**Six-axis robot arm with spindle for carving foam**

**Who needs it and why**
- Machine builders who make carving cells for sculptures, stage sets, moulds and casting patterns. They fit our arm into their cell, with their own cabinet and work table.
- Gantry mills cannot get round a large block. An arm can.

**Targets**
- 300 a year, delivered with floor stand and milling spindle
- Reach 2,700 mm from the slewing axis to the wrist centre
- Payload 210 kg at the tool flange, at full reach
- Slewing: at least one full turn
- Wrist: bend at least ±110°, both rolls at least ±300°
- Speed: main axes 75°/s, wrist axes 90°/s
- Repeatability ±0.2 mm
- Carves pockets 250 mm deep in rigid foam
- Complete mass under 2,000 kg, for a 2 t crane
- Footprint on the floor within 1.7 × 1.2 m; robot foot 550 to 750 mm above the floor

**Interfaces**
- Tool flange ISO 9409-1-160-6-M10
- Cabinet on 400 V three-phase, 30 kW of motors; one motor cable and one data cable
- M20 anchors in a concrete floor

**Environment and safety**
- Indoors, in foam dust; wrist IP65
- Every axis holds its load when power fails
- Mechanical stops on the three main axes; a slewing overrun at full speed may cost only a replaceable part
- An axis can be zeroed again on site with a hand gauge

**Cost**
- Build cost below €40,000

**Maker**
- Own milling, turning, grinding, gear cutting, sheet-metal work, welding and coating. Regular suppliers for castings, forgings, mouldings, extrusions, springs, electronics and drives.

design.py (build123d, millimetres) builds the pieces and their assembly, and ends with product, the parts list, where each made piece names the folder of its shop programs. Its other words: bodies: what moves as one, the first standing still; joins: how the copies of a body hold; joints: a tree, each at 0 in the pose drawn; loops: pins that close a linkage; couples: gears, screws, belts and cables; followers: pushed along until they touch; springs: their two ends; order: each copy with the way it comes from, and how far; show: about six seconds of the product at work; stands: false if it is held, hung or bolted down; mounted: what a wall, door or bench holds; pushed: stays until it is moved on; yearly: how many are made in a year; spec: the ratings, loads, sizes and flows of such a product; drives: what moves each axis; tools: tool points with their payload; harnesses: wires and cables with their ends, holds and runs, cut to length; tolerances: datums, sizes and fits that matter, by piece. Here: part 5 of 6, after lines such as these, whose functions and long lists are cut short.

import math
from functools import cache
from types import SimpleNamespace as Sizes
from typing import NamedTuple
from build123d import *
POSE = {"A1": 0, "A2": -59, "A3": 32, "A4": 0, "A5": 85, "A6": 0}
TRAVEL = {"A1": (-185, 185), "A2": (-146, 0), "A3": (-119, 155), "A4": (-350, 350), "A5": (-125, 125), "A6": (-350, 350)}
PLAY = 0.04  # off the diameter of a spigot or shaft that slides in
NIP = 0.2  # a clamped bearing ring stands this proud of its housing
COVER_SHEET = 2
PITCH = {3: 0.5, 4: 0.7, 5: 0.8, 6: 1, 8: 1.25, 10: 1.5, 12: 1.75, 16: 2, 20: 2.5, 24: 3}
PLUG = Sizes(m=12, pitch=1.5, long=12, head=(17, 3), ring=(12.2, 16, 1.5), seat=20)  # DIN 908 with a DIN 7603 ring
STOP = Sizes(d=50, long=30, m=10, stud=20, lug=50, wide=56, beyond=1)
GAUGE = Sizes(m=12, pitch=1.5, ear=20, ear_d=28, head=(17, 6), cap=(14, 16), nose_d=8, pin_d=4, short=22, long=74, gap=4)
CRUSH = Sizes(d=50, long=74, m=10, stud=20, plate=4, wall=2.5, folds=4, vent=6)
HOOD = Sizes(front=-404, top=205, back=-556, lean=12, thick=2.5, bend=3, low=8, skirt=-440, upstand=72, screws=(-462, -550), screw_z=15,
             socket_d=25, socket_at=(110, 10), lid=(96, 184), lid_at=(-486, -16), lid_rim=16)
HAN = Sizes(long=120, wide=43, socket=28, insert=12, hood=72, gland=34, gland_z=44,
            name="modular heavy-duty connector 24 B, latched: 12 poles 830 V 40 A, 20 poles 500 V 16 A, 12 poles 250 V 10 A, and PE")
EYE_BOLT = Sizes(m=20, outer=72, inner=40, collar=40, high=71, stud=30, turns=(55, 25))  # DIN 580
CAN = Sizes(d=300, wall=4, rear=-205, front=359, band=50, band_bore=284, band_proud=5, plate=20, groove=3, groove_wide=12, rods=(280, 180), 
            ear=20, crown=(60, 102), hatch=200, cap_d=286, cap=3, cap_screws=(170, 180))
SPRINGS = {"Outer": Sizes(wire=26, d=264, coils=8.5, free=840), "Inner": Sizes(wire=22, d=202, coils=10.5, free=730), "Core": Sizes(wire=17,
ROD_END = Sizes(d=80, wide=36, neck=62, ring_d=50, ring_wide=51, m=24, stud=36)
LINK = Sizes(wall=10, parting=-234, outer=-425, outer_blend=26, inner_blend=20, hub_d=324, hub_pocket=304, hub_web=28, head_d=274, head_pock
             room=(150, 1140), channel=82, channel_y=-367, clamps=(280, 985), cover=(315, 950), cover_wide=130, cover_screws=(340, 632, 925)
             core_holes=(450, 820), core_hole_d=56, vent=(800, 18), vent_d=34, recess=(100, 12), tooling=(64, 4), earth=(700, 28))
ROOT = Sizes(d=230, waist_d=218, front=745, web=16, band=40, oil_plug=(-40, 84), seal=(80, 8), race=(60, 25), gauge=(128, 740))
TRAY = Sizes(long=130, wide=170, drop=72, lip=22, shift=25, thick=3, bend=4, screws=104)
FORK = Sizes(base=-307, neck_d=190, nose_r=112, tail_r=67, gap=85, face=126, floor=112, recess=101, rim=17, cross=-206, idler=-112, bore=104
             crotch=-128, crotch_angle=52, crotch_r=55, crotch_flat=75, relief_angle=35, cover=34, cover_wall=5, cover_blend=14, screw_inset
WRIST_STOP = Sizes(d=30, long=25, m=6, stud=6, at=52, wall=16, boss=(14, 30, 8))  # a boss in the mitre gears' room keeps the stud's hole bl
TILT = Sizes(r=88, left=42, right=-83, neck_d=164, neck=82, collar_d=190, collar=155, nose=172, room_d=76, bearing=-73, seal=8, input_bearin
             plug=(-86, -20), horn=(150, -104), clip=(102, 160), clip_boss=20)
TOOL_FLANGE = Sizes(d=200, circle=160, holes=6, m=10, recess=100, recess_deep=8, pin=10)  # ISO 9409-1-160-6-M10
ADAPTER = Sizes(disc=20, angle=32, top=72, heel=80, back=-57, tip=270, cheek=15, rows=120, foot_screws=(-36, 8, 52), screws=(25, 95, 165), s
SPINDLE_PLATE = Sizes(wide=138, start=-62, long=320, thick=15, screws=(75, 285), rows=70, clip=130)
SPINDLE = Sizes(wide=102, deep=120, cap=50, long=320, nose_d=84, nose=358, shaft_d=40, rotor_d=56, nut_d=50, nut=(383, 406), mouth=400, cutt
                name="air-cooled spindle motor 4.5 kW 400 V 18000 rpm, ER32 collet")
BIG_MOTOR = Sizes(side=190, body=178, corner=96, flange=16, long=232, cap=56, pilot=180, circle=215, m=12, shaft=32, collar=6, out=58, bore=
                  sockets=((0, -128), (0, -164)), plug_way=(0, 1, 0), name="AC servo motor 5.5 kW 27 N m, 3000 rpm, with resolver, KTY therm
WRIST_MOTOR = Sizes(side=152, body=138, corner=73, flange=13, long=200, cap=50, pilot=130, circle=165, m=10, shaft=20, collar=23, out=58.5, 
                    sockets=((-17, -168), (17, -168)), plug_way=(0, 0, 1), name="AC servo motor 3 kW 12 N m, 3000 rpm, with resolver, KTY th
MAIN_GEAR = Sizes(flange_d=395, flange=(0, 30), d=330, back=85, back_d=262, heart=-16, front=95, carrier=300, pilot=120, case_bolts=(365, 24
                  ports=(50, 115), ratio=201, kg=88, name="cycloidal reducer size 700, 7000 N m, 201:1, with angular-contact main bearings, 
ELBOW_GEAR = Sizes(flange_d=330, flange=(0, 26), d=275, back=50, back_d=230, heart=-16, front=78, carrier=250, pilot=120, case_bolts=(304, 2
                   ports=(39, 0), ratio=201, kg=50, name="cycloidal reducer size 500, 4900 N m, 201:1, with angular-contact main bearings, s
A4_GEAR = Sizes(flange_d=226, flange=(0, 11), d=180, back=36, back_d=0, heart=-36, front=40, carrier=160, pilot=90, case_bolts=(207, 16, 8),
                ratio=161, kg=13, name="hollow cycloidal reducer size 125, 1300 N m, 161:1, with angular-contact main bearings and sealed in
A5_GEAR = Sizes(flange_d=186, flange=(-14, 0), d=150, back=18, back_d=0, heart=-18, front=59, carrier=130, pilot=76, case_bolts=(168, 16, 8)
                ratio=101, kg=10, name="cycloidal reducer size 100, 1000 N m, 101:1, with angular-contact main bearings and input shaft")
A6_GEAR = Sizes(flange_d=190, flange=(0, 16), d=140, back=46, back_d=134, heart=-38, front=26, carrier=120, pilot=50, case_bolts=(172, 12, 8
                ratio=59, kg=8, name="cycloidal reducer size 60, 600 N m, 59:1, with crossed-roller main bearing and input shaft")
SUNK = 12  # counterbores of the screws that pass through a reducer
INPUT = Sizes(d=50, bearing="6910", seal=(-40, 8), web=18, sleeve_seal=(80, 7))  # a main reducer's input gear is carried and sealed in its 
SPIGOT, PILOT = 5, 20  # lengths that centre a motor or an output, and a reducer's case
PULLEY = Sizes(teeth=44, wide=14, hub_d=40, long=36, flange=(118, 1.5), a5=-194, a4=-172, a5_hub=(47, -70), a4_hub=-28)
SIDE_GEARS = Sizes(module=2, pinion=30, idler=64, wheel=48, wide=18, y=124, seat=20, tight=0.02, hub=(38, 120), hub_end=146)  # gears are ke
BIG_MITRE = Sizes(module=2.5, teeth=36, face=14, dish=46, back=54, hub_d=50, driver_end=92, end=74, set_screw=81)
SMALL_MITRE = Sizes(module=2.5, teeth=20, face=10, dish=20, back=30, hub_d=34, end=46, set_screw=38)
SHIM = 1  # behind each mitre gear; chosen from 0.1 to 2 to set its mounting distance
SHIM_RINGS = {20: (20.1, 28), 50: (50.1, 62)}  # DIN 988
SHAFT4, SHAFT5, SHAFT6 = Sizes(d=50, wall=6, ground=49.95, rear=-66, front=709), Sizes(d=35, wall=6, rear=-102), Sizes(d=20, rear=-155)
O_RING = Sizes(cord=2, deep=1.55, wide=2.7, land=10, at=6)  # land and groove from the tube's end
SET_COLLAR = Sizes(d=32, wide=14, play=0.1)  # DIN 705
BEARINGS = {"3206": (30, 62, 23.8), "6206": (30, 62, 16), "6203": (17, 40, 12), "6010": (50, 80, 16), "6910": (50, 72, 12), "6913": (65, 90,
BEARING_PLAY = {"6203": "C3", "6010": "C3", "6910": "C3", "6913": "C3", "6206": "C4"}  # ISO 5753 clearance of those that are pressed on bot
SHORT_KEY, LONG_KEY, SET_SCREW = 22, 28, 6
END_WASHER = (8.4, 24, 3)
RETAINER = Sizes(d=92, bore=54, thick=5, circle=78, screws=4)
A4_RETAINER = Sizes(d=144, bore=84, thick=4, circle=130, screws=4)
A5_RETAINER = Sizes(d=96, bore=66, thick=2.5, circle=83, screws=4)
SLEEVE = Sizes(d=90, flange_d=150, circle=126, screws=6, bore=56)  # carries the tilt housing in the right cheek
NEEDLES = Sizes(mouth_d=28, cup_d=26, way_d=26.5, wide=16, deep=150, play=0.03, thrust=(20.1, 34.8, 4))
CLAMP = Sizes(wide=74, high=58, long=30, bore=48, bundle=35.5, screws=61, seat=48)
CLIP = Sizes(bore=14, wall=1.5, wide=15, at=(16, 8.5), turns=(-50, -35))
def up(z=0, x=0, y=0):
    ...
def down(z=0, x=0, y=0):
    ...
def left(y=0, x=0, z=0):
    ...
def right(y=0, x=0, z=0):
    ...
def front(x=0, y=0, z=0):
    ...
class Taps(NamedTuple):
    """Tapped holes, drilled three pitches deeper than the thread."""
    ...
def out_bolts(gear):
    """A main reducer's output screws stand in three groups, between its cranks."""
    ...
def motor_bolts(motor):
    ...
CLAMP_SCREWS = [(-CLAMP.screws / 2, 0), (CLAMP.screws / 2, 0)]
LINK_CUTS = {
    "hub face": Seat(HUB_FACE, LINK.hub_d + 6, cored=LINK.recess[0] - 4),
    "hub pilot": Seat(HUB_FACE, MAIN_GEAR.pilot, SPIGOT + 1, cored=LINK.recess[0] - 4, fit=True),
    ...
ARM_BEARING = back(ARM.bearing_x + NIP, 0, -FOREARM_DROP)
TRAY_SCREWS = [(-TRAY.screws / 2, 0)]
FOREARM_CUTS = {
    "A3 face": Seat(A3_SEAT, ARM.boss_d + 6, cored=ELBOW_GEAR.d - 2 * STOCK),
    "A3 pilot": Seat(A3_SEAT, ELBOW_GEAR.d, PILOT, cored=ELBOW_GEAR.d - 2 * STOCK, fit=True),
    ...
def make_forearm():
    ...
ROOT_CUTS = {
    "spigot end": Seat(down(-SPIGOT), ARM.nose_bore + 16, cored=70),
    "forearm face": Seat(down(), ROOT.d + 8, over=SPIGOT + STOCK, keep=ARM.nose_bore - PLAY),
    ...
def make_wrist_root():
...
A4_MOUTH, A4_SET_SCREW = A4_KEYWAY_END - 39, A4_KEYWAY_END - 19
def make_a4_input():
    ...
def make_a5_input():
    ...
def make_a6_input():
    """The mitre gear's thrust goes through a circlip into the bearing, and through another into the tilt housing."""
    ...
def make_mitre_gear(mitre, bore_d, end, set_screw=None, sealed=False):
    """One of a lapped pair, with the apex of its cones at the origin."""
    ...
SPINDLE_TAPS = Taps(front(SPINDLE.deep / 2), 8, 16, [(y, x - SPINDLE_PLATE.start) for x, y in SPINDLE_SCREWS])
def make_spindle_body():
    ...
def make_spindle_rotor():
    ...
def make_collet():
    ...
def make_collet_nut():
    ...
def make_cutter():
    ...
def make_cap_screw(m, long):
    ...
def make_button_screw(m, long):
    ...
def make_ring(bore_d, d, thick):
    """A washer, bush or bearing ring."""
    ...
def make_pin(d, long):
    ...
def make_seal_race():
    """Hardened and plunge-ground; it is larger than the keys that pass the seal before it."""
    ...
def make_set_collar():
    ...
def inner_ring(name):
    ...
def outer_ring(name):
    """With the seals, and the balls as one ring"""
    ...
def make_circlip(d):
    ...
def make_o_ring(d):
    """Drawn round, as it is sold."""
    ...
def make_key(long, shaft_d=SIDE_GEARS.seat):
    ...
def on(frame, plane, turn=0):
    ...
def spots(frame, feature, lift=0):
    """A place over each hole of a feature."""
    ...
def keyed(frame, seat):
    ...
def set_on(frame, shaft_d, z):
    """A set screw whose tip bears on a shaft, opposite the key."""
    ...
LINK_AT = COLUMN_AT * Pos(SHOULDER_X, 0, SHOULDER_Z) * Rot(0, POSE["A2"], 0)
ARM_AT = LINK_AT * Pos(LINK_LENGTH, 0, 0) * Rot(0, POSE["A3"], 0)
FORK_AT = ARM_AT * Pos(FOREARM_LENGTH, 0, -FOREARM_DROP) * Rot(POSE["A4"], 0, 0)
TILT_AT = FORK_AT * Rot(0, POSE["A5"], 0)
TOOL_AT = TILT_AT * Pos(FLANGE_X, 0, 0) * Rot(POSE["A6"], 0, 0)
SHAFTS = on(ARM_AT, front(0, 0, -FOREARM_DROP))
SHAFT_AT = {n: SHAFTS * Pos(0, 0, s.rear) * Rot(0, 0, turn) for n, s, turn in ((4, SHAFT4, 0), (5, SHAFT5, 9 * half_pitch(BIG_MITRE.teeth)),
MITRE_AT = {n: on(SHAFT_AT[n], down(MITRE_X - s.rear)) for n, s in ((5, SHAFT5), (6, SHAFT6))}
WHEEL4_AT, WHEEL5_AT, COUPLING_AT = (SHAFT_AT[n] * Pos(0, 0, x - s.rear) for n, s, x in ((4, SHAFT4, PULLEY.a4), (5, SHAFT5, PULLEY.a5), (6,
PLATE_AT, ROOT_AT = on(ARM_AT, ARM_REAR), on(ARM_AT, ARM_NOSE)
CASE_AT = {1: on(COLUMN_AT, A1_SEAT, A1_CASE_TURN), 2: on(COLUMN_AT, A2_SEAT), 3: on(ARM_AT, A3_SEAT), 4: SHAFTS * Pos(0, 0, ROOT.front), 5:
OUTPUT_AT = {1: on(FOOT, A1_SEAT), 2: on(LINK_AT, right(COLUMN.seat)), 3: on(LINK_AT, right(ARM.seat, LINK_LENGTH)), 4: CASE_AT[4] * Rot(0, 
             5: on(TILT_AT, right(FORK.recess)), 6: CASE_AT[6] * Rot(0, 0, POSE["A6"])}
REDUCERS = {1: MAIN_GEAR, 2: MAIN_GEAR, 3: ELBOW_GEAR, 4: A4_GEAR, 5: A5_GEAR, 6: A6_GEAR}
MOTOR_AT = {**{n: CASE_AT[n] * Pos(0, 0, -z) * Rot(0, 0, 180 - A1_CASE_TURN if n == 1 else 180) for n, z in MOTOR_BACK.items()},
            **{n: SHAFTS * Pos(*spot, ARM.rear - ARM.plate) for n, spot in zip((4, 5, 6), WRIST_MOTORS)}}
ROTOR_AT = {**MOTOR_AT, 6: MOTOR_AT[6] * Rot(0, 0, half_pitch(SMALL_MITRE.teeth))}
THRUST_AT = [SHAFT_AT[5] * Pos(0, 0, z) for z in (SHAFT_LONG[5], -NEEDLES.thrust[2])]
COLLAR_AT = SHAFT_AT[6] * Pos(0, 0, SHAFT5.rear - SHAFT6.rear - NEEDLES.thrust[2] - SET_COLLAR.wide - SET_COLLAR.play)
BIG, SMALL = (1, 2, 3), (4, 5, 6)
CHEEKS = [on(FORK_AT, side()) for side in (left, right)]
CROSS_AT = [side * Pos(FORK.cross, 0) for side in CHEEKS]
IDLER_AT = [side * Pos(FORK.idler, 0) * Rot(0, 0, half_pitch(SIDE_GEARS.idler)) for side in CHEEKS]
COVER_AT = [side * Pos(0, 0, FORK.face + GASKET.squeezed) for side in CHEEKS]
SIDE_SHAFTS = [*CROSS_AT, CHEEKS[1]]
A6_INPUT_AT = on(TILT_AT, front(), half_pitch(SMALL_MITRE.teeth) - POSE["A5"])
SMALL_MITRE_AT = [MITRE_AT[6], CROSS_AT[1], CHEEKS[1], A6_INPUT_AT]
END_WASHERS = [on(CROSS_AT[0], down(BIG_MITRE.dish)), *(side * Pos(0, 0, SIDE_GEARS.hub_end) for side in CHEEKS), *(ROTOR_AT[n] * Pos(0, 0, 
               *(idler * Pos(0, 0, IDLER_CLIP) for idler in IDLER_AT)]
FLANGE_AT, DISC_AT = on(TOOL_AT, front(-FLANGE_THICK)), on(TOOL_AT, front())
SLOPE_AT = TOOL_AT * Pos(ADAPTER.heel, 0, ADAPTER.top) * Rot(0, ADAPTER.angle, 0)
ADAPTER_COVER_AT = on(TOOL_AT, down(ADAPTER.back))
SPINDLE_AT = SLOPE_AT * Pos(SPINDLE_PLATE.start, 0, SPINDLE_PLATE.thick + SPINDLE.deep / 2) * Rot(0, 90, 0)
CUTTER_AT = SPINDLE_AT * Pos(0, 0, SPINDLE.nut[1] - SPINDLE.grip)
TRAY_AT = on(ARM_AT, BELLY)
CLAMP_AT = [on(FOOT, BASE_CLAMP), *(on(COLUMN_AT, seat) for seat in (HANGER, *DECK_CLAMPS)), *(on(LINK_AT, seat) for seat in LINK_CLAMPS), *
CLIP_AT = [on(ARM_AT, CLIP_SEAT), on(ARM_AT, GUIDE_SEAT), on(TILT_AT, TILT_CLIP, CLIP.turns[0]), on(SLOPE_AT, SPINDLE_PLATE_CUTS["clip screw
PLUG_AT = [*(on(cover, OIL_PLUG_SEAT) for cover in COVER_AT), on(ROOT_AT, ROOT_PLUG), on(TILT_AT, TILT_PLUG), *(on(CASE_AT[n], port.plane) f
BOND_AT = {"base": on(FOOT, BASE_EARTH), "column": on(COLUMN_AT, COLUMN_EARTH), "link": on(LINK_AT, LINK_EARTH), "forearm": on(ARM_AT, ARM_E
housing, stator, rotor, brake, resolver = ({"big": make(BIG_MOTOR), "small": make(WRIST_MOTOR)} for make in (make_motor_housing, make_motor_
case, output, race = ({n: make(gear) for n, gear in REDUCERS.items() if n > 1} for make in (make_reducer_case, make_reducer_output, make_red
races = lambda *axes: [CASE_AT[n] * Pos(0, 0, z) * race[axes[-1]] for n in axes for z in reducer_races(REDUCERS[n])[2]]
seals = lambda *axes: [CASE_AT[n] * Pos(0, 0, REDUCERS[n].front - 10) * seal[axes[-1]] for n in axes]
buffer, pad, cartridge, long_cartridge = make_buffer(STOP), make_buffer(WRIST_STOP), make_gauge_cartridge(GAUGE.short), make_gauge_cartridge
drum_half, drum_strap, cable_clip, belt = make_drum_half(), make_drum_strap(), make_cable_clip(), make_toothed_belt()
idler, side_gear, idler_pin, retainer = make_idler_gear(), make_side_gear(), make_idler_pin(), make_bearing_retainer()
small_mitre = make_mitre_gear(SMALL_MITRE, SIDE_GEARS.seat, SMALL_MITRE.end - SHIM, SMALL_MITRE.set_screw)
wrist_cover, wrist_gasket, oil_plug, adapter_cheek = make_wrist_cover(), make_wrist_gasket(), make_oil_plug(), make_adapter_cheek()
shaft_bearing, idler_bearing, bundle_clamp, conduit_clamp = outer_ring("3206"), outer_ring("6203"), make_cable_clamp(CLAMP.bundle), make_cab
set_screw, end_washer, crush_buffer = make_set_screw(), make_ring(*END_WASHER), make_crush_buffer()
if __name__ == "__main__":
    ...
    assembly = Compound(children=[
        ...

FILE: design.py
        on(LINK_AT, right(LINK.outer)) * make_link_cover(),  # Link cover-1
        *[p * make_button_screw(6, 12) for p in spots(LINK_AT, LINK_CUTS["cover screws"], COVER_SHEET)],  # Link cover screw

        ARM_AT * make_forearm(),  # Forearm-1
        *[p * make_cap_screw(12, 50) for p in spots(ARM_AT, FOREARM_CUTS["A3 screws"], ELBOW_GEAR.flange[1])],  # A3 case screw
        *[p * make_cap_screw(12, 35) for p in spots(ARM_AT, FOREARM_CUTS["motor screws"], BIG_MOTOR.flange)],  # A3 motor screw
        PLATE_AT * make_motor_plate(),  # Motor plate-1
        *[p * make_cap_screw(8, 35) for p in spots(PLATE_AT, MOTOR_PLATE_CUTS["screw holes"])],  # Motor plate screw
        *[p * make_pin(8, 30) for p in spots(ARM_AT, FOREARM_CUTS["plate dowels"], -15)],  # Motor plate dowel
        *[MOTOR_AT[n] * housing["small"] for n in SMALL],  # Wrist motor housing
        *[MOTOR_AT[n] * stator["small"] for n in SMALL],  # Wrist motor stator
        *[ROTOR_AT[n] * rotor["small"] for n in SMALL],  # Wrist motor rotor
        *[MOTOR_AT[n] * brake["small"] for n in SMALL],  # Wrist motor brake
        *[MOTOR_AT[n] * resolver["small"] for n in SMALL],  # Wrist motor resolver
        *[p * make_cap_screw(10, 30) for p in spots(PLATE_AT, MOTOR_PLATE_CUTS["motor screws"], WRIST_MOTOR.flange)],  # Wrist motor screw
        on(ROTOR_AT[4], down(WRIST_MOTOR.collar + PULLEY.long)) * make_motor_pulley(up(PULLEY.wide)),  # A4 motor pulley-1
        on(ROTOR_AT[5], up(WRIST_MOTOR.collar)) * make_motor_pulley(down()),  # A5 motor pulley-1
        on(SHAFTS, up(PULLEY.a4)) * belt,  # Toothed belt-1
        on(SHAFTS, up(PULLEY.a5), 180) * belt,  # Toothed belt-2
        WHEEL4_AT * make_a4_pulley(),  # A4 pulley-1
        WHEEL4_AT * Pos(0, 0, WHEEL4_SEAT) * inner_ring("6913"),  # A4 pulley bearing inner ring-1
        WHEEL4_AT * Pos(0, 0, WHEEL4_SEAT) * outer_ring("6913"),  # A4 pulley bearing outer ring-1
        WHEEL4_AT * Pos(0, 0, WHEEL4_CLIP) * make_circlip(65),  # A4 hub circlip-1
        on(ARM_AT, ARM_BEARING.offset(NIP)) * make_a4_pulley_retainer(),  # A4 pulley retainer-1
        *[p * make_button_screw(5, 12) for p in spots(ARM_AT, FOREARM_CUTS["retainer screws"], NIP + A4_RETAINER.thick)],  # A4 retainer screw
        WHEEL5_AT * make_a5_pulley(),  # A5 pulley-1
        WHEEL4_AT * inner_ring("6910"),  # A5 pulley bearing inner ring-1
        WHEEL4_AT * outer_ring("6910"),  # A5 pulley bearing outer ring-1
        WHEEL5_AT * Pos(0, 0, WHEEL5_CLIP) * make_circlip(50),  # A5 hub circlip-1
        on(WHEEL4_AT, down()) * make_a5_pulley_retainer(),  # A5 pulley retainer-1
        *[p * make_button_screw(5, 12) for p in spots(WHEEL4_AT, A4_PULLEY.cuts["retainer screws"], NIP + A5_RETAINER.thick)],  # A5 retainer screw
        COUPLING_AT * make_shaft_coupling(),  # Shaft coupling-1
        set_on(COUPLING_AT, SHAFT6.d, PULLEY.long / 2) * set_screw,  # Set screw-1
        SHAFT_AT[4] * make_a4_drive_shaft(),  # A4 drive shaft-1
        SHAFT_AT[5] * make_a5_drive_shaft(),  # A5 drive shaft-1
        SHAFT_AT[6] * make_a6_drive_shaft(),  # A6 drive shaft-1
        ROOT_AT * Pos(0, 0, -ROOT.race[1] / 2) * make_seal_race(),  # Seal race-1
        *[SHAFT_AT[5] * Pos(0, 0, z) * make_ring(SHAFT6.d + NEEDLES.play, NEEDLES.cup_d, NEEDLES.wide) for z in CUP_Z],  # Needle cup
        SHAFT_AT[5] * Pos(0, 0, MOUTH_Z) * make_ring(SHAFT6.d + NEEDLES.play, NEEDLES.mouth_d, NEEDLES.wide),  # Needle bearing-1
        *[p * make_ring(*NEEDLES.thrust) for p in THRUST_AT],  # Thrust bearing
        *[keyed(SHAFT_AT[n], SHAFT_CUTS[n][f"{end} key seat"]) * make_key(LONG_KEY) for n, end in ((4, "rear"), (4, "front"), (6, "rear"))],  # Long key
        *[keyed(SHAFT_AT[5], seat) * make_key(SHORT_KEY, SHAFT5.d) for seat in SHAFT_CUTS[5].values()],  # Low key
        TRAY_AT * make_cable_tray(),  # Cable tray-1
        TRAY_AT * Pos(*TRAY_SCREWS[0], TRAY.thick) * make_button_screw(6, 12),  # Tray screw-1

        ROOT_AT * make_wrist_root(),  # Wrist root-1
        on(ROOT_AT, down(ROOT.seal[1] - SPIGOT)) * make_lip_seal(ROOT.race[0], *ROOT.seal),  # Root seal-1
        *[p * make_cap_screw(10, 40) for p in spots(ROOT_AT, ROOT_CUTS["screw seats"])],  # Wrist root screw
        CASE_AT[4] * case[4],  # A4 reducer case-1
        OUTPUT_AT[4] * output[4],  # A4 reducer output-1
        *races(4),  # A4 reducer bearing
        *seals(4),  # A4 reducer seal
        OUTPUT_AT[4] * Pos(0, 0, A4_SEAL_Z) * make_lip_seal(A4_GEAR.bore, *INPUT.sleeve_seal),  # A4 reducer input seal-1
        CASE_AT[4] * make_a4_input(),  # A4 reducer input-1
        set_on(CASE_AT[4], SHAFT4.d, A4_SET_SCREW) * set_screw,  # Set screw-2
        SHAFT_AT[4] * Pos(0, 0, SHAFT_LONG[4] - O_RING.at) * make_o_ring(SHAFT4.d),  # A4 shaft O-ring-1
        *[p * make_cap_screw(8, 25) for p in spots(ROOT_AT, ROOT_CUTS["A4 screws"], A4_GEAR.flange[1])],  # A4 case screw
        *[p * make_cap_screw(10, 90) for p in spots(FORK_AT, FORK_CUTS["base screws"], CARRIER_FLANGE + A4_GEAR.front + A4_GEAR.back - SUNK)],  # A4 output screw
        FORK_AT * make_wrist_fork(),  # Wrist fork-1
        on(FORK_AT, FORK_BASE) * make_mitre_carrier(),  # Mitre carrier-1
        MITRE_AT[5] * make_mitre_gear(BIG_MITRE, SHAFT5.d + PLAY, BIG_MITRE.driver_end, BIG_MITRE.set_screw, sealed=True),  # A5 driving mitre gear-1
        SHAFT_AT[5] * Pos(0, 0, SHAFT_LONG[5] - O_RING.at) * make_o_ring(SHAFT5.d),  # A5 shaft O-ring-1
        set_on(MITRE_AT[5], SHAFT5.d, BIG_MITRE.set_screw) * set_screw,  # Set screw-3
        MITRE_AT[5] * Pos(0, 0, BIG_MITRE.back) * make_ring(*SHIM_RINGS[BIG_MITRE.hub_d], SHIM),  # Large mitre shim-1
        MITRE_AT[5] * Pos(0, 0, BIG_MITRE.back + SHIM) * inner_ring("6010"),  # Mitre bearing inner ring-1
        MITRE_AT[5] * Pos(0, 0, BIG_MITRE.back + SHIM) * outer_ring("6010"),  # Mitre bearing outer ring-1
        CROSS_AT[0] * make_mitre_gear(BIG_MITRE, SIDE_GEARS.seat, BIG_MITRE.end - SHIM),  # A5 driven mitre gear-1
        *[p * small_mitre for p in SMALL_MITRE_AT],  # A6 mitre gear
        *[set_on(p, SIDE_GEARS.seat, SMALL_MITRE.set_screw) * set_screw for p in SMALL_MITRE_AT],  # Set screw
        *[on(p, down(SMALL_MITRE.end)) * make_ring(*SHIM_RINGS[SIDE_GEARS.seat], SHIM) for p in SMALL_MITRE_AT],  # Mitre shim
        on(CROSS_AT[0], down(BIG_MITRE.end)) * make_ring(*SHIM_RINGS[SIDE_GEARS.seat], SHIM),  # Mitre shim-5
        COLLAR_AT * make_set_collar(),  # Set collar-1
        set_on(COLLAR_AT, SHAFT6.d, SET_COLLAR.wide / 2) * set_screw,  # Set screw-8
        keyed(SHAFT_AT[6], SHAFT_CUTS[6]["front key seat"]) * make_key(SHORT_KEY),  # Short key-1
        *[keyed(p, A6_PINION.cuts["key seat"]) * make_key(SHORT_KEY) for p in (CROSS_AT[1], CHEEKS[1], A6_INPUT_AT)],  # Short key
        keyed(CROSS_AT[0], A5_PINION.cuts["key seat"]) * make_key(SHORT_KEY),  # Short key-5
        *[keyed(p, CENTRE_SHAFT_CUTS["wheel key seat"]) * make_key(SHORT_KEY) for p in CHEEKS],  # Short key
        CROSS_AT[0] * make_a5_pinion_shaft(),  # A5 pinion shaft-1
        CROSS_AT[1] * make_a6_pinion_shaft(),  # A6 pinion shaft-1
        CHEEKS[1] * make_centre_shaft(),  # Centre shaft-1
        *[p * Pos(0, 0, SIDE_BEARING) * inner_ring("3206") for p in SIDE_SHAFTS],  # Shaft bearing inner ring
        *[p * Pos(0, 0, SIDE_BEARING) * shaft_bearing for p in SIDE_SHAFTS],  # Shaft bearing outer ring
        *[on(p, down(SIDE_BEARING)) * make_circlip(30) for p in SIDE_SHAFTS],  # Shaft circlip
        *[p * Pos(0, 0, FORK.floor) * retainer for p in SIDE_SHAFTS],  # Bearing retainer
        *[p * make_cap_screw(5, 16) for shaft in SIDE_SHAFTS for p in spots(shaft, SLEEVE_CUTS["retainer screws"], NIP + RETAINER.thick)],  # Retainer screw
        *[p * idler for p in IDLER_AT],  # Idler gear
        *[p * idler_pin for p in IDLER_AT],  # Idler pin
        *[p * Pos(0, 0, IDLER_BEARING) * inner_ring("6203") for p in IDLER_AT],  # Idler bearing inner ring
        *[p * Pos(0, 0, IDLER_BEARING) * idler_bearing for p in IDLER_AT],  # Idler bearing outer ring
        *[p * Pos(0, 0, IDLER_CLIP) * make_circlip(40) for p in IDLER_AT],  # Idler circlip
        *[p * side_gear for p in CHEEKS],  # Side gear
        *[p * end_washer for p in END_WASHERS],  # End washer
        *[p * Pos(0, 0, END_WASHER[2]) * make_button_screw(8, 16) for p in END_WASHERS[:5]],  # End screw
        *[p * Pos(0, 0, END_WASHER[2]) * make_button_screw(8, 50) for p in END_WASHERS[5:]],  # Idler screw
        *[p * Pos(0, 0, FORK.face) * wrist_gasket for p in CHEEKS],  # Wrist gasket
        *[p * wrist_cover for p in COVER_AT],  # Wrist cover
        *[p * make_cap_screw(5, 20) for cover in COVER_AT for p in spots(cover, COVER_CUTS["screw holes"])],  # Wrist cover screw
        *[p * make_ring(*PLUG.ring) for p in PLUG_AT],  # Plug ring
        *[p * Pos(0, 0, PLUG.ring[2]) * oil_plug for p in PLUG_AT],  # Oil plug
        *[on(FORK_AT, seat) * pad for seat in CROTCH_PADS],  # Wrist buffer
        CASE_AT[5] * case[5],  # A5 reducer case-1
        OUTPUT_AT[5] * output[5],  # A5 reducer output-1
        *races(5),  # A5 reducer bearing
        *seals(5),  # A5 reducer seal
        CHEEKS[0] * make_a5_input(),  # A5 reducer input-1
        *[p * make_cap_screw(8, 30) for p in spots(FORK_AT, FORK_CUTS["A5 screws"], -A5_GEAR.flange[0])],  # A5 case screw
        *[p * make_cap_screw(10, 80) for p in spots(TILT_AT, TILT_CUTS["output screws"], A5_GEAR.front + A5_GEAR.back - SUNK)],  # A5 output screw
        CHEEKS[1] * make_tilt_sleeve(),  # Tilt sleeve-1
        *[p * make_cap_screw(8, 25) for p in spots(CHEEKS[1], SLEEVE_CUTS["screw holes"])],  # Tilt sleeve screw
        on(FORK_AT, left(TILT.bearing)) * inner_ring("6916"),  # Tilt bearing inner ring-1
        on(TILT_AT, left(TILT.bearing)) * outer_ring("6916"),  # Tilt bearing outer ring-1
        on(TILT_AT, TILT_RIGHT.offset(-TILT.seal)) * make_lip_seal(SLEEVE.d - PLAY, BEARINGS["6916"][1], TILT.seal),  # Tilt seal-1
        TILT_AT * make_tilt_housing(),  # Tilt housing-1
        CASE_AT[6] * case[6],  # A6 reducer case-1
        OUTPUT_AT[6] * output[6],  # A6 reducer output-1
        *races(6),  # A6 reducer bearing
        *seals(6),  # A6 reducer seal
        A6_INPUT_AT * make_a6_input(),  # A6 reducer input-1
        A6_INPUT_AT * Pos(0, 0, TILT.input_bearing) * inner_ring("6206"),  # Input bearing inner ring-1
        A6_INPUT_AT * Pos(0, 0, TILT.input_bearing) * outer_ring("6206"),  # Input bearing outer ring-1
        on(A6_INPUT_AT, down(TILT.input_bearing)) * make_circlip(30),  # Shaft circlip-4
        on(TILT_AT, TILT_CUTS["circlip groove"].plane) * make_circlip(62),  # Input circlip-1
        *[p * make_cap_screw(8, 30) for p in spots(TILT_AT, TILT_CUTS["A6 screws"], A6_GEAR.flange[1])],  # A6 case screw
        FLANGE_AT * make_tool_flange(),  # Tool flange-1
        *[p * make_cap_screw(10, 30) for p in spots(FLANGE_AT, TOOL_FLANGE_CUTS["screw holes"])],  # A6 output screw

        *[p * make_pin(TOOL_FLANGE.pin, 30) for p in spots(FLANGE_AT, TOOL_FLANGE_CUTS["pin hole"], -12)],  # Flange dowel
        DISC_AT * make_adapter_disc(),  # Adapter disc-1
        *[p * make_cap_screw(10, 35) for p in spots(FLANGE_AT, TOOL_FLANGE_CUTS["tool screws"], ADAPTER.disc)],  # Adapter screw
        *[on(TOOL_AT, right((side * ADAPTER.rows + ADAPTER.cheek) / 2)) * adapter_cheek for side in (1, -1)],  # Adapter cheek
        *[p * make_cap_screw(8, 25) for p in spots(DISC_AT, ADAPTER_DISC_CUTS["cheek screw holes"])],  # Cheek screw
        ADAPTER_COVER_AT * make_adapter_cover(),  # Adapter cover-1
        *[ADAPTER_COVER_AT * Pos(x, y, COVER_SHEET) * make_button_screw(5, 12) for x, y in ADAPTER_SHEET_SCREWS],  # Adapter cover screw
        SLOPE_AT * make_spindle_plate(),  # Spindle plate-1
        *[SLOPE_AT * Pos(x, y, SPINDLE_PLATE.thick) * make_cap_screw(8, 30) for x, y in PLATE_SCREWS],  # Spindle plate screw
        *[p * make_cap_screw(8, 20) for p in spots(SLOPE_AT, SPINDLE_PLATE_CUTS["counterbores"], -SPINDLE_PLATE_CUTS["counterbores"].depth)],  # Spindle screw
        SPINDLE_AT * make_spindle_body(),  # Spindle body-1
        SPINDLE_AT * make_spindle_rotor(),  # Spindle rotor-1
        SPINDLE_AT * make_collet(),  # Collet-1
        SPINDLE_AT * make_collet_nut(),  # Collet nut-1
        CUTTER_AT * make_cutter(),  # Cutter-1

        *[p * bundle_clamp for p in CLAMP_AT[:2]],  # Bundle clamp
        *[p * conduit_clamp for p in CLAMP_AT[2:]],  # Conduit clamp
        *[p * Pos(x, y, CLAMP.seat) * make_cap_screw(6, 60) for p in CLAMP_AT for x, y in CLAMP_SCREWS],  # Clamp screw
        *[p * cable_clip for p in CLIP_AT],  # Cable clip
        *[p * Pos(0, 0, CLIP.wall) * make_button_screw(6, 12) for p in CLIP_AT],  # Clip screw
        *[p * make_cap_screw(6, 12) for p in BOND_AT.values()],  # Bonding screw
    ])


# ================================================================ product
def point(frame, x=0, y=0, z=0):
    return [round(v, 3) for v in (frame * Pos(x, y, z)).position]


def way(frame, x=0, y=0, z=None):
    """A direction of a frame; its z if none is given."""
    return [round(v, 6) for v in ((frame * Pos(x, y, int(not (x or y)) if z is None else z)).position - frame.position).normalized()]


def some(name, last, first=1):
    return [f"{name}-{k}" for k in range(first, last + 1)]


def thread(m, start, end, male=False, fine=0):
    return {"male": male, "d": m, "pitch": fine or PITCH[m], "from": start, "to": end}


def tapped(*features):
    return [thread(f.m, point(p), point(p, z=-f.depth), fine=f.fine) for f in features if isinstance(f, Taps) for p in spots(Location(), f)]


def made(material, finish, *names):
    return {name: {"folder": name.lower().replace(" ", "_"), "material": material, "finish": finish} for name in names}


def bought(what, finish, kg, material="steel", **more):
    return {"bought": what, "finish": finish, "material": material, "grams": round(1000 * kg, 2), **more}


def standard(what, *names, finish="blackened steel"):
    return {name: {"bought": what, "finish": finish} for name in names}


def motor_pieces(name, motor):
    parts = {"housing": ("#1b1c1e paint", 0.22, "aluminium"), "stator": ("copper", 0.4, "steel"), "rotor": ("steel", 0.27, "steel"), "brake": ("zinc steel", 0.1, "steel"), "resolver": ("brass", 0.007, "steel")}
    pieces = {f"{name} motor {part}": bought(motor.name, finish, share * motor.kg, material) for part, (finish, share, material) in parts.items()}
    pieces[f"{name} motor rotor"]["threads"] = tapped(Taps(up(motor.out), 8, 19))
    return pieces


def reducer_pieces(name, gear, finish):
    m, share, main = gear.out_bolts[2], 0.42 if gear.back_d else 0.32, gear in (MAIN_GEAR, ELBOW_GEAR)
    holes = [*(oil_ports(gear) if main else []), *([Taps(down(-gear.back), BIG_MOTOR.m, 26, motor_bolts(BIG_MOTOR))] if gear is MAIN_GEAR else [])]
    return {f"{name} reducer case": bought(gear.name, finish, share * gear.kg, threads=tapped(*holes)),
            f"{name} reducer output": bought(gear.name, "blackened steel", (0.98 - share) * gear.kg, threads=tapped(Taps(up(gear.front), m, 2 * m, out_bolts(gear))) if gear.back_d else []),
            f"{name} reducer bearing": bought(gear.name, "chrome", 0.01 * gear.kg), f"{name} reducer seal": bought(gear.name, "black rubber", 0.08, "rubber NBR"),
            **({f"{name} reducer input bearing": bought(gear.name, "chrome", 0.13)} if main else {}),
            **({f"{name} reducer input seal": bought(gear.name, "black rubber", 0.03, "rubber FKM")} if main or gear is A4_GEAR else {})}


def bearing_pieces(name, size, kg, kind="ball bearing"):
    what = f"{kind} {size} {BEARING_PLAY.get(size, '')}".strip() + ", " + " x ".join(map(str, BEARINGS[size]))
    return {f"{name} bearing inner ring": bought(what, "chrome", 0.35 * kg), f"{name} bearing outer ring": bought(what, "chrome", 0.65 * kg)}


def motor(n, *parts):
    return [f"{'Main' if n in BIG else 'Wrist'} motor {part}-{(n - 1) % 3 + 1}" for part in parts or ("housing", "stator", "brake", "resolver")]


def reducer(n, part=None):
    """One part of a reducer, or all that stands with its case."""
    name, k = ("Main", n) if n < 3 else (f"A{n}", 1)
    if part == "input" and n in BIG:
        return [f"A{n} input gear-1"]
    parts = [part] if part else ["case", "seal", *(("input bearing", "input seal") if n in BIG else ())]
    return [f"{name} reducer {each}-{k}" for each in parts] + ([] if part else some(f"{name} reducer bearing", 2 * k, 2 * k - 1))


def whole_reducer(n):
    return reducer(n) + reducer(n, "output") + (reducer(n, "input") if n in SMALL else []) + (reducer(n, "input seal") if n == 4 else [])


def bearing(name, k=1):
    return [f"{name} bearing inner ring-{k}", f"{name} bearing outer ring-{k}"]


def clamp_name(k):
    return f"Bundle clamp-{k}" if k < 3 else f"Conduit clamp-{k - 2}"


def clamped(*numbers):
    return [name for k in numbers for name in (clamp_name(k), *some("Clamp screw", 2 * k, 2 * k - 1))]


def mitre(k):
    return [f"A6 mitre gear-{k}", f"Short key-{k}", f"Set screw-{k + 3}", f"Mitre shim-{k}"]


def plugs(*numbers):
    return [f"{name}-{k}" for k in numbers for name in ("Plug ring", "Oil plug")]


def end_fixing(k):
    return [f"End washer-{k}", f"End screw-{k}"]


def hinge(name, parent, frame, moves=None, **more):
    return {"name": name, "type": "hinge", "on": parent, "moves": moves or name, "at": point(frame), "axis": way(frame), **more}


def axis(name, parent, moves, frame):
    return hinge(name, parent, frame, moves, range=[end - POSE[name] for end in TRAVEL[name]])


def mesh(follows, drive, ratio, follower, driver, **more):
    return {"follows": follows, "drive": drive, "ratio": ratio, "between": [follower, driver], **more}


def put(copies, frame, travel=80):
    """A step that comes in along a frame's z; a negative travel comes from the other side."""
    return {"put": [copies] if isinstance(copies, str) else copies, "from": way(frame, z=math.copysign(1, travel)), "travel": abs(travel)}


def put_sideways(copies, frame, travel, side):
    """Screws that come in from one side, and then along a frame's z."""
    return {"put": copies, "path": [[travel * v for v in way(frame)], [400 * v for v in way(frame, *side)]]}


def aside(name, first, *steps):
    return {"group": name, "steps": [{"put": [first] if isinstance(first, str) else first}, *steps]}


def put_radially(copy, shaft, travel=20):
    """A key from +x, or with a negative travel a set screw from -x."""
    return put(copy, on(shaft, front()), travel)


def put_each(name, places, *numbers, travel=25):
    """Copies that each come along their own place's z."""
    return [put(f"{name}-{k}", places[k - 1], travel) for k in numbers or range(1, len(places) + 1)]


def put_mitre(k, shaft):
    gear, key, screw, shim = mitre(k)
    return [put(shim, shaft, -40), put_radially(key, shaft), put(gear, shaft, -40), put_radially(screw, shaft, -20)]


def put_end_fixing(k):
    return [put(name, END_WASHERS[k - 1], 20) for name in end_fixing(k)]


def put_plugs(*numbers):
    return [put(name, PLUG_AT[k - 1], 20) for k in numbers for name in plugs(k)]

def put_clamps(*numbers):
    # a clamp's upper shell goes on once the cables are laid
    return [put(names, CLAMP_AT[k - 1], 62) for k in numbers for names in (clamped(k)[:1], clamped(k)[1:])]


def side_shaft(k, name, *more):
    shaft = SIDE_SHAFTS[k - 1]
    return aside(name, f"{name}-1", put(f"Bearing retainer-{k}", shaft, -120), put(bearing("Shaft", k), shaft, -120), put(f"Shaft circlip-{k}", shaft, -90), *more)


def main_reducer(n, travel):
    return [aside(f"A{n} reducer", whole_reducer(n), *put_plugs(2 * n + 3, 2 * n + 4)), put(f"@A{n} reducer", CASE_AT[n], travel)]


def main_motor(n):
    return [aside(f"A{n} motor", motor(n) + motor(n, "rotor"), put(reducer(n, "input"), MOTOR_AT[n]), put(f"Draw bolt-{n}", MOTOR_AT[n], 220)),
            put(f"@A{n} motor", MOTOR_AT[n], -600), put(some(f"A{n} motor screw", 4), MOTOR_AT[n], -350)]


ORANGE, BLACK, GREY = "#e8721c paint", "#1e2124 paint", "#454b52 paint"
MITRES = "lapped mitre gear pair, module 2.5, {} teeth, case-hardened"
SWIVELS = "sealed maintenance-free spherical plain bearing GE 40 UK 2RS, 40 x 62 x 28"
COLLET_THREAD = {"d": SPINDLE.shaft_d, "pitch": 1.5, "from": [0, 0, SPINDLE.nut[0]], "to": [0, 0, SPINDLE.mouth]}
SPRING_COPIES = [f"{name} spring-1" for name in SPRINGS]
SKY = Location()

PIECES = {
    **made("mild steel S235", ORANGE, "Stand top", "Stand rail", "Stand stringer", "Rail cap", "Stand leg", "Stand sole"),
    **made("ductile iron", ORANGE, "Base frame", "Rotating column", "Trunnion bracket", "Link arm", "Wrist fork", "Tilt housing"),
    **made("aluminium A356", ORANGE, "Forearm", "Wrist root", "Wrist cover", "Motor spacer"),
    **made("aluminium A356", BLACK, "Connector box"),
    **made("aluminium 6061-T6", ORANGE, "Motor plate"),
    **made("aluminium 6061-T6", "aluminium", "Adapter disc", "Adapter cheek", "Spindle plate"),
    **made("aluminium 5052-H32", "aluminium", "Adapter cover", "Rating plate"),
    **made("steel DC01", BLACK, "Drum half", "Drum strap", "Box lid", "Link cover"),
    **made("steel DC01", GREY, "Junction hood", "Hood lid", "Column cover"),
    **made("steel DC01", "zinc steel", "Cable tray", "Loop guard"),
    **made("mild steel S235", BLACK, "Balancer rear tube", "Balancer front tube", "Balancer end cap"),
    **made("structural steel S355", BLACK, "Trunnion band", "Balancer rear plate", "Balancer front plate"),
    **made("structural steel S355", "blackened steel", "Spring piston", "Spring seat", "Bearing retainer", "A4 pulley retainer", "A5 pulley retainer", "Trailing ring", "Trailing block", "Stop dog"),
    **made("steel C45", "blackened steel", "Gauge post", "Rod guide", "A4 pulley", "A5 pulley"),
    **made("steel C45", "steel", "Tilt sleeve", "Mitre carrier", "Shaft coupling", "A4 drive shaft", "A5 drive shaft"),
    **made("alloy steel 42CrMo4", "blackened steel", "Crank pin", "Tool flange"),
    **made("alloy steel 42CrMo4", "steel", "Centre shaft", "Idler pin"),
    **made("case-hardening steel 16MnCr5", "steel", "A5 pinion shaft", "A6 pinion shaft", "Idler gear", "Side gear"),
    **made("hardened shaft steel", "steel", "A6 drive shaft"),
    **made("hardened shaft steel", "chrome", "Piston rod"),
    **made("spring steel", "blackened steel", "Outer spring", "Inner spring", "Core spring"),
    **made("rubber NBR", "black rubber", "Wrist gasket"),
    **made("foam", "black rubber", "Column gasket"),
    **made("FR4", "green plastic", "Resolver board"),
    **motor_pieces("Main", BIG_MOTOR), **motor_pieces("Wrist", WRIST_MOTOR),
    **reducer_pieces("Main", MAIN_GEAR, ORANGE), **reducer_pieces("A3", ELBOW_GEAR, ORANGE), **reducer_pieces("A4", A4_GEAR, ORANGE),
    **reducer_pieces("A5", A5_GEAR, ORANGE), **reducer_pieces("A6", A6_GEAR, ORANGE),
    **{f"A{n} input gear": bought(REDUCERS[n].name, "steel", 2.2) for n in BIG},
    "A4 reducer input": bought(A4_GEAR.name, "steel", 1.5, threads=tapped(set_screw_hole(A4_GEAR.bore, SHAFT4.d, A4_SET_SCREW))),
    "A5 reducer input": bought(A5_GEAR.name, "steel", 0.4, threads=tapped(Taps(up(WHEEL_SHAFT_END), 8, 18))),
    "A6 reducer input": bought(A6_GEAR.name, "steel", 1),
    "A5 driving mitre gear": bought(MITRES.format(BIG_MITRE.teeth), "steel", 0.6, threads=tapped(set_screw_hole(BIG_MITRE.hub_d, SHAFT5.d, BIG_MITRE.set_screw))),
    "A5 driven mitre gear": bought(MITRES.format(BIG_MITRE.teeth), "steel", 0.65),
    "A6 mitre gear": bought(MITRES.format(SMALL_MITRE.teeth), "steel", 0.15, threads=tapped(set_screw_hole(SMALL_MITRE.hub_d, SIDE_GEARS.seat, SMALL_MITRE.set_screw))),
    **bearing_pieces("A4 pulley", "6913", 0.21, "sealed ball bearing"), **bearing_pieces("A5 pulley", "6910", 0.13, "sealed ball bearing"),
    **bearing_pieces("Mitre", "6010", 0.26, "sealed ball bearing"), **bearing_pieces("Tilt", "6916", 0.38),
    **bearing_pieces("Input", "6206", 0.2), **bearing_pieces("Shaft", "3206", 0.29, "double-row angular-contact ball bearing"),
    **bearing_pieces("Idler", "6203", 0.065),
    "Trunnion bearing inner ring": bought(SWIVELS, "chrome", 0.15), "Trunnion bearing outer ring": bought(SWIVELS, "chrome", 0.16),
    "Bearing cap": bought("push-in cap for a bore of 50", "black plastic", 0.007, "PA6"),
    "Rod bush": bought("wrapped steel bush with PTFE lining ISO 3547 40 x 44 x 50", "steel", 0.1),
    "Rod wiper": bought("metal-cased rod wiper 40 x 50 x 7", "black rubber", 0.012, "rubber NBR"),
    **{f"A{n} motor pulley": bought(f"timing pulley 8M, 44 teeth, for a belt 12 wide, one flange on its {side} side, bore 20 with keyway", "blackened steel", 1.2) for n, side in ((4, "hub"), (5, "plain"))},
    "Toothed belt": bought("toothed belt 672-8M-12, polyurethane with aramid cord", "black rubber", 0.04, "rubber NBR", flexible=True),
    "Needle bearing": bought("needle roller bearing NK 20/16, 20 x 28 x 16", "chrome", 0.027),
    "Needle cup": bought("sealed drawn-cup needle roller bearing HK 2016 2RS, 20 x 26 x 16", "chrome", 0.018),
    "Thrust bearing": bought("needle thrust bearing AXK 2035 with two washers AS 2035", "chrome", 0.015),
    "Seal race": bought("hardened inner ring for a shaft seal, 50 x 60 x 25", "chrome", 0.16),
    "Mitre shim": bought("shim ring DIN 988 20 x 28, chosen from 0.1 to 2 thick", "steel", 0.0024),
    "Large mitre shim": bought("shim ring DIN 988 50 x 62, chosen from 0.1 to 2 thick", "steel", 0.008),
    **{name: bought(f"gauge cartridge M12 x 1.5 with sprung ball-ended pin and dust cap, reach {reach}", "zinc steel", kg, threads=[thread(GAUGE.m, [0, 0, 0], [0, 0, -GAUGE.ear], True, GAUGE.pitch)])
       for name, reach, kg in (("Gauge cartridge", GAUGE.short, 0.035), ("Long gauge cartridge", GAUGE.long, 0.055))},
    "Set collar": bought("set collar DIN 705 A 20", "zinc steel", 0.05, threads=tapped(set_screw_hole(SET_COLLAR.d, SHAFT6.d, SET_COLLAR.wide / 2))),
    "Tilt seal": bought("radial shaft seal DIN 3760 90 x 110 x 8", "black rubber", 0.05, "rubber NBR"),
    "Root seal": bought("radial shaft seal DIN 3760 60 x 80 x 8", "black rubber", 0.04, "rubber FKM"),
    "A4 hub circlip": bought("circlip DIN 471 65 x 2.5", "blackened steel", 0.02, "spring steel", flexible=True),
    "A5 hub circlip": bought("circlip DIN 471 50 x 2", "blackened steel", 0.01, "spring steel", flexible=True),
    "Shaft circlip": bought("circlip DIN 471 30 x 1.5", "blackened steel", 0.004, "spring steel", flexible=True),
    "Idler circlip": bought("circlip DIN 472 40 x 1.75", "blackened steel", 0.005, "spring steel", flexible=True),
    "Input circlip": bought("circlip DIN 472 62 x 2", "blackened steel", 0.011, "spring steel", flexible=True),
    **standard(f"ORING {SHAFT4.d}x{O_RING.cord}", "A4 shaft O-ring", finish="black rubber"), **standard(f"ORING {SHAFT5.d}x{O_RING.cord}", "A5 shaft O-ring", finish="black rubber"),
    "Short key": bought(f"parallel key DIN 6885 A 6 x 6 x {SHORT_KEY}", "steel", 0.006),
    "Long key": bought(f"parallel key DIN 6885 A 6 x 6 x {LONG_KEY}", "steel", 0.0075),
    "Low key": bought(f"low parallel key DIN 6885-3 A 6 x 4 x {SHORT_KEY}", "steel", 0.004),
    "Locating pin": bought("hardened locating pin 20 x 50, shank 16 x 20", "steel", 0.17),
    "Diamond pin": bought("hardened diamond locating pin 20 x 50, shank 16 x 20", "steel", 0.12),
    "End washer": bought("hardened washer 8.4 x 24 x 3", "blackened steel", 0.009),
    "Oil plug": bought("magnetic screw plug DIN 908 M12 x 1.5", "zinc steel", 0.012, threads=[thread(PLUG.m, [0, 0, 0], [0, 0, -PLUG.long], True, PLUG.pitch)]),
    "Plug ring": bought("sealing ring DIN 7603 A 12 x 16 x 1.5", "copper", 0.001, "copper"),
    "Toothed washer": bought("toothed lock washer DIN 6798 A 6.4", "zinc steel", 0.00035),  # drawn flat
    "Cover spacer": bought("spacer sleeve 6.4 x 10 x 4", "zinc steel", 0.002),
    **{name: bought(what, "zinc steel", kg, threads=[thread(EYE_BOLT.m, [0, 0, 0], [0, 0, -EYE_BOLT.stud], True)])
       for name, what, kg in (("Eye bolt", "lifting eye bolt DIN 580 M20", 0.45), ("Swivel eye", "swivel lifting eye M20, 2300 kg in any direction", 0.5))},
    "Crush buffer": bought(f"one-shot emergency buffer {CRUSH.d} x {CRUSH.long}, corrugated steel, 90 kN over 50 mm, M{CRUSH.m} stud", "zinc steel", 0.33, threads=[thread(CRUSH.m, [0, 0, 0], [0, 0, -CRUSH.stud], True)]),
    **{name: bought(f"polyurethane buffer {size.d} x {size.long} on a steel plate, M{size.m} stud", "black rubber", kg, "rubber NBR", threads=[thread(size.m, [0, 0, 0], [0, 0, -size.stud], True)])
       for name, size, kg in (("Stop buffer", STOP, 0.11), ("Wrist buffer", WRIST_STOP, 0.03))},
    "Rod end": bought("roller-bearing rod end, bore 35, M24 stud", "zinc steel", 1.2, threads=[thread(ROD_END.m, [-ROD_END.neck, 0, 0], [-ROD_END.neck - ROD_END.stud, 0, 0], True)]),
    "Rod end ring": bought("roller-bearing rod end, bore 35, M24 stud", "chrome", 0.4),
    "Spindle body": bought(SPINDLE.name, "aluminium", 9, "aluminium", threads=tapped(SPINDLE_TAPS)),
    "Spindle rotor": bought(SPINDLE.name, "blackened steel", 4, threads=[{"male": True, **COLLET_THREAD}]),
    "Collet": bought("shrink-fit collet ER32, bore 16", "steel", 0.12),
    "Collet nut": bought("collet nut ER32, M40 x 1.5", "blackened steel", 0.14, threads=[{"male": False, **COLLET_THREAD}]),
    "Cutter": bought("ball-nose foam cutter 16 x 330, hardened HSS, for 6000 rpm at most", "blackened steel", 0.42),
    "Bundle clamp": bought("two-shell cable clamp, bore 35.5", "black plastic", 0.09, "PA6"),
    "Conduit clamp": bought("two-shell clamp for corrugated conduit 36", "black plastic", 0.08, "PA6"),
    "Cable clip": bought("P-clip for corrugated conduit 10", "black plastic", 0.003, "PA6"),
    "Cable entry strip": bought("split EMC cable entry strip with 7 conductive grommets", "black rubber", 0.045, "rubber EPDM"),
    "Power socket": bought(HAN.name, "grey paint", 0.48, "aluminium"),
    "Power plug": bought(HAN.name, "grey paint", 0.68, "aluminium"),
    "Data socket": bought("M23 panel socket, 12 poles", "nickel", 0.07, "brass", threads=[{"male": True, "d": HOOD.socket_d, "pitch": 1.5, "from": [0, 0, 0], "to": [0, 0, -12]}]),
    "Data socket nut": bought("lock nut M25 x 1.5", "nickel", 0.01, "brass", threads=[{"male": False, "d": HOOD.socket_d, "pitch": 1.5, "from": [0, 0, 0], "to": [0, 0, 4]}]),
    # screws at the reducers, the bracket and the piston are of class 12.9, the others and the tie rods of 8.8
    **standard("ISO4762 M3x8", "Board screw"), **standard("ISO4762 M4x12", "Socket screw", finish="zinc steel"), **standard("ISO4762 M5x16 with thread lock", "Retainer screw"), **standard("ISO4762 M5x20", "Wrist cover screw"),
    **standard("ISO4762 M6x12", "Bonding screw", finish="zinc steel"), **standard("ISO4762 M6x16", "Box screw"), **standard("ISO4762 M6x20", "Earth screw", finish="zinc steel"), **standard("ISO4032 M6", "Earth nut", finish="zinc steel"),
    **standard("ISO4762 M6x20 with thread lock", "Crank pin screw"), **standard("ISO4762 M6x60", "Clamp screw"), **standard("ISO4762 M8x20", "Spindle screw"),
    **standard("ISO4762 M8x25", "A4 case screw", "Cheek screw"), **standard("ISO4762 M8x30", "A6 case screw", "Spindle plate screw"),
    # the thread lock of these three also seals their holes, which run out of a grease room
    **standard("ISO4762 M8x25 with thread lock", "Tilt sleeve screw"), **standard("ISO4762 M8x30 with thread lock", "A5 case screw"), **standard("ISO4762 M10x40 with thread lock", "Wrist root screw"),
    **standard("ISO4762 M8x35", "Motor plate screw"), **standard("ISO4762 M8x35 with thread lock", "Draw bolt"),
    **standard("ISO4762 M10x30", "Wrist motor screw", "A6 output screw"), **standard("ISO4762 M10x35", "Adapter screw"),
    **standard("ISO4762 M10x80", "A5 output screw"), **standard("ISO4762 M10x90", "A4 output screw"),
    **standard("ISO4762 M12x35", "A2 motor screw", "A3 motor screw"), **standard("ISO4762 M12x45", "A3 output screw"), **standard("ISO4762 M12x50", "A1 case screw", "A2 case screw", "A3 case screw"),
    **standard("ISO4762 M12x90", "Dog screw"), **standard("ISO4762 M12x100", "A1 motor screw"),
    **standard("ISO4762 M16x55", "A1 output screw", "A2 output screw", "Bracket screw"), **standard("ISO4762 M20x60 with thread lock", "Piston screw"), **standard("ISO4762 M20x25", "Fork pocket screw", finish="zinc steel"),
    **standard("ISO7380 M5x12", "Lid screw", "Adapter cover screw", finish="zinc steel"), **standard("ISO7380 M5x12 with thread lock", "A4 retainer screw", "A5 retainer screw"),
    **standard("ISO7380 M3x6 with thread lock", "Rating plate screw", finish="zinc steel"), **standard("ISO7380 M5x8 with thread lock", "Strap screw", "Hood lid screw", finish="zinc steel"),
    **standard("ISO7380 M6x12 with thread lock", "Hood screw", "Guard screw", "Link cover screw", "Tray screw", "Clip screw", finish="zinc steel"),
    **standard("ISO7380 M6x16 with thread lock", "Drum screw", "Column cover screw", finish="zinc steel"),
    **standard("ISO7380 M8x16 with thread lock", "End cap screw", "End screw", finish="zinc steel"), **standard("ISO7380 M8x50 with thread lock", "Idler screw"), **standard(f"ISO4026 M6x{SET_SCREW} with thread lock", "Set screw"),
    **standard("ISO4017 M24x65", "Foot bolt"), **standard("ISO7089 M24", "Foot washer", finish="zinc steel"), **standard("ISO4032 M6", "Box nut"),
    **standard(f"ROD M12x{CAN.rod_long}", "Tie rod"), **standard("ISO4032 M12 with thread lock", "Tie rod nut", finish="zinc steel"),
    "Dog dowel": bought("hardened dowel pin ISO 8734 16 x 60", "steel", 0.094),
    **standard("ISO2338 16x40", "Bracket dowel", finish="steel"), **standard("ISO2338 10x30", "Flange dowel", finish="steel"), **standard("ISO2338 8x30", "Motor plate dowel", finish="steel"),
}

BODIES = {
    "base": ["Base frame-1"],
    "trailing ring": ["Trailing ring-1", "Trailing block-1"],
    "column": ["Rotating column-1", *reducer(1), *reducer(2), *plugs(5, 6, 7, 8), *motor(1), *motor(2), "Motor spacer-1", *some("A1 case screw", 21), "Stop dog-1", *some("Dog dowel", 2), *some("Dog screw", 3),
               "Loop guard-1", *some("Guard screw", 6),
               *some("A2 case screw", 24), *some("A1 motor screw", 4), *some("A2 motor screw", 4), *some("Eye bolt", 2), "Swivel eye-1", *some("Stop buffer", 2), "Gauge cartridge-1", "Long gauge cartridge-1",
               "Resolver board-1", *some("Board screw", 4), "Cable entry strip-1", "Column gasket-1", "Column cover-1", *some("Cover spacer", 6), *some("Column cover screw", 6),
               "Rating plate-1", *some("Rating plate screw", 4), *some("Fork pocket screw", 2), "Trunnion bracket-1", *some("Bracket screw", 4), *some("Bracket dowel", 2), *some("Trunnion bearing outer ring", 2), "Bearing cap-1",
               *clamped(2, 3, 4), "Bonding screw-2"],
    "counterbalance": ["Trunnion band-1", *some("Trunnion bearing inner ring", 2), "Balancer rear tube-1", "Balancer front tube-1", "Balancer rear plate-1", "Balancer front plate-1", "Balancer end cap-1",
                       *some("End cap screw", 4), *some("Tie rod", 4), *some("Tie rod nut", 8), "Rod guide-1", "Rod bush-1", "Rod wiper-1", "Spring seat-1", *SPRING_COPIES],
    "balancer rod": ["Piston rod-1", "Spring piston-1", "Piston screw-1", "Rod end-1"],
    "link arm": ["Link arm-1", *reducer(2, "output"), *reducer(3, "output"), *some("A2 output screw", 18), *some("A3 output screw", 18), "Crank pin-1", *some("Crank pin screw", 3), "Rod end ring-1",
                 "Link cover-1", *some("Link cover screw", 6), *clamped(5, 6), "Bonding screw-3"],
    "forearm": ["Forearm-1", *reducer(3), *reducer(4), *(part for n in (3, 4, 5, 6) for part in motor(n)), *some("A3 case screw", 24), *some("A3 motor screw", 4), *some("Stop buffer", 4, 3), "Motor plate-1",
                *some("Motor plate screw", 8), *some("Motor plate dowel", 2), *some("Wrist motor screw", 12), "A4 pulley bearing outer ring-1", "A4 pulley retainer-1", *some("A4 retainer screw", 4),
                *some("Toothed belt", 2), "Cable tray-1", "Tray screw-1", *clamped(7, 8, 9), *some("Cable clip", 2), *some("Clip screw", 2), "Bonding screw-4", "Gauge cartridge-2",
                "Wrist root-1", "Root seal-1", *plugs(3, 9, 10), *some("Wrist root screw", 12), *some("A4 case screw", 16)],
    "wrist fork": ["Wrist fork-1", *reducer(4, "output"), *reducer(4, "input seal"), *some("A4 output screw", 12), "Mitre carrier-1", "Mitre bearing outer ring-1", *some("Shaft bearing outer ring", 3),
                   *some("Bearing retainer", 3), *some("Retainer screw", 12), *some("Idler pin", 2), *some("Idler bearing inner ring", 2), *some("End washer", 7, 6), *some("Idler screw", 2),
                   *some("Wrist gasket", 2), *some("Wrist cover", 2), *some("Wrist cover screw", 28), *plugs(1, 2), *some("Wrist buffer", 2), "Gauge cartridge-3", "Long gauge cartridge-2",
                   *reducer(5), *some("A5 case screw", 16), "Tilt sleeve-1", *some("Tilt sleeve screw", 6), "Tilt bearing inner ring-1"],
    "tilt housing": ["Tilt housing-1", *reducer(5, "output"), *some("A5 output screw", 8), "Tilt bearing outer ring-1", "Tilt seal-1", *reducer(6), *some("A6 case screw", 12), "Input bearing outer ring-1", "Input circlip-1",
                     *plugs(4), "Gauge cartridge-4", "Cable clip-3", "Clip screw-3"],
    "tool flange": ["Tool flange-1", *reducer(6, "output"), *some("A6 output screw", 9), "Flange dowel-1", "Adapter disc-1", *some("Adapter screw", 6), *some("Adapter cheek", 2), *some("Cheek screw", 6),
                    "Adapter cover-1", *some("Adapter cover screw", 4), "Spindle plate-1", *some("Spindle plate screw", 6), *some("Spindle screw", 4), "Spindle body-1", "Cable clip-4", "Clip screw-4"],
    "spindle": ["Spindle rotor-1", "Collet-1", "Collet nut-1", "Cutter-1"],
    **{f"A{n} rotor": [*motor(n, "rotor"), *reducer(n, "input"), f"Draw bolt-{n}"] for n in BIG},
    "A4 rotor": [*motor(4, "rotor"), "A4 motor pulley-1", *end_fixing(4)],
    "A4 shaft": ["A4 drive shaft-1", "Seal race-1", "A4 pulley-1", "A4 pulley bearing inner ring-1", "A4 hub circlip-1", "A5 pulley bearing outer ring-1", "A5 pulley retainer-1", *some("A5 retainer screw", 4),
                 *some("Long key", 2), *reducer(4, "input"), "Set screw-2", "A4 shaft O-ring-1"],
    "A5 rotor": [*motor(5, "rotor"), "A5 motor pulley-1", *end_fixing(5)],
    "A5 shaft": ["A5 drive shaft-1", "A5 pulley-1", "A5 pulley bearing inner ring-1", "A5 hub circlip-1", *some("Low key", 2), "A5 driving mitre gear-1", "Large mitre shim-1", "Set screw-3", "A5 shaft O-ring-1",
                 "Mitre bearing inner ring-1", *some("Needle cup", 2), "Needle bearing-1", *some("Thrust bearing", 2)],
    "A5 pinion": ["A5 pinion shaft-1", "A5 driven mitre gear-1", "Mitre shim-5", "Short key-5", *end_fixing(1), "Shaft bearing inner ring-1", "Shaft circlip-1"],
    "A5 idler": ["Idler gear-1", "Idler bearing outer ring-1", "Idler circlip-1"],
    "A5 input": [*reducer(5, "input"), "Side gear-1", "Short key-6", *end_fixing(2)],
    "A6 shaft": ["A6 drive shaft-1", *motor(6, "rotor"), "Shaft coupling-1", "Set screw-1", "Set collar-1", "Set screw-8", "Long key-3", *mitre(1)],
    "A6 pinion": ["A6 pinion shaft-1", *mitre(2), "Shaft bearing inner ring-2", "Shaft circlip-2"],
    "A6 idler": ["Idler gear-2", "Idler bearing outer ring-2", "Idler circlip-2"],
    "A6 centre shaft": ["Centre shaft-1", "Side gear-2", *mitre(3), "Shaft bearing inner ring-3", "Shaft circlip-3", "Short key-7", *end_fixing(3)],
    "A6 input": [*reducer(6, "input"), *mitre(4), "Input bearing inner ring-1", "Shaft circlip-4"],
}
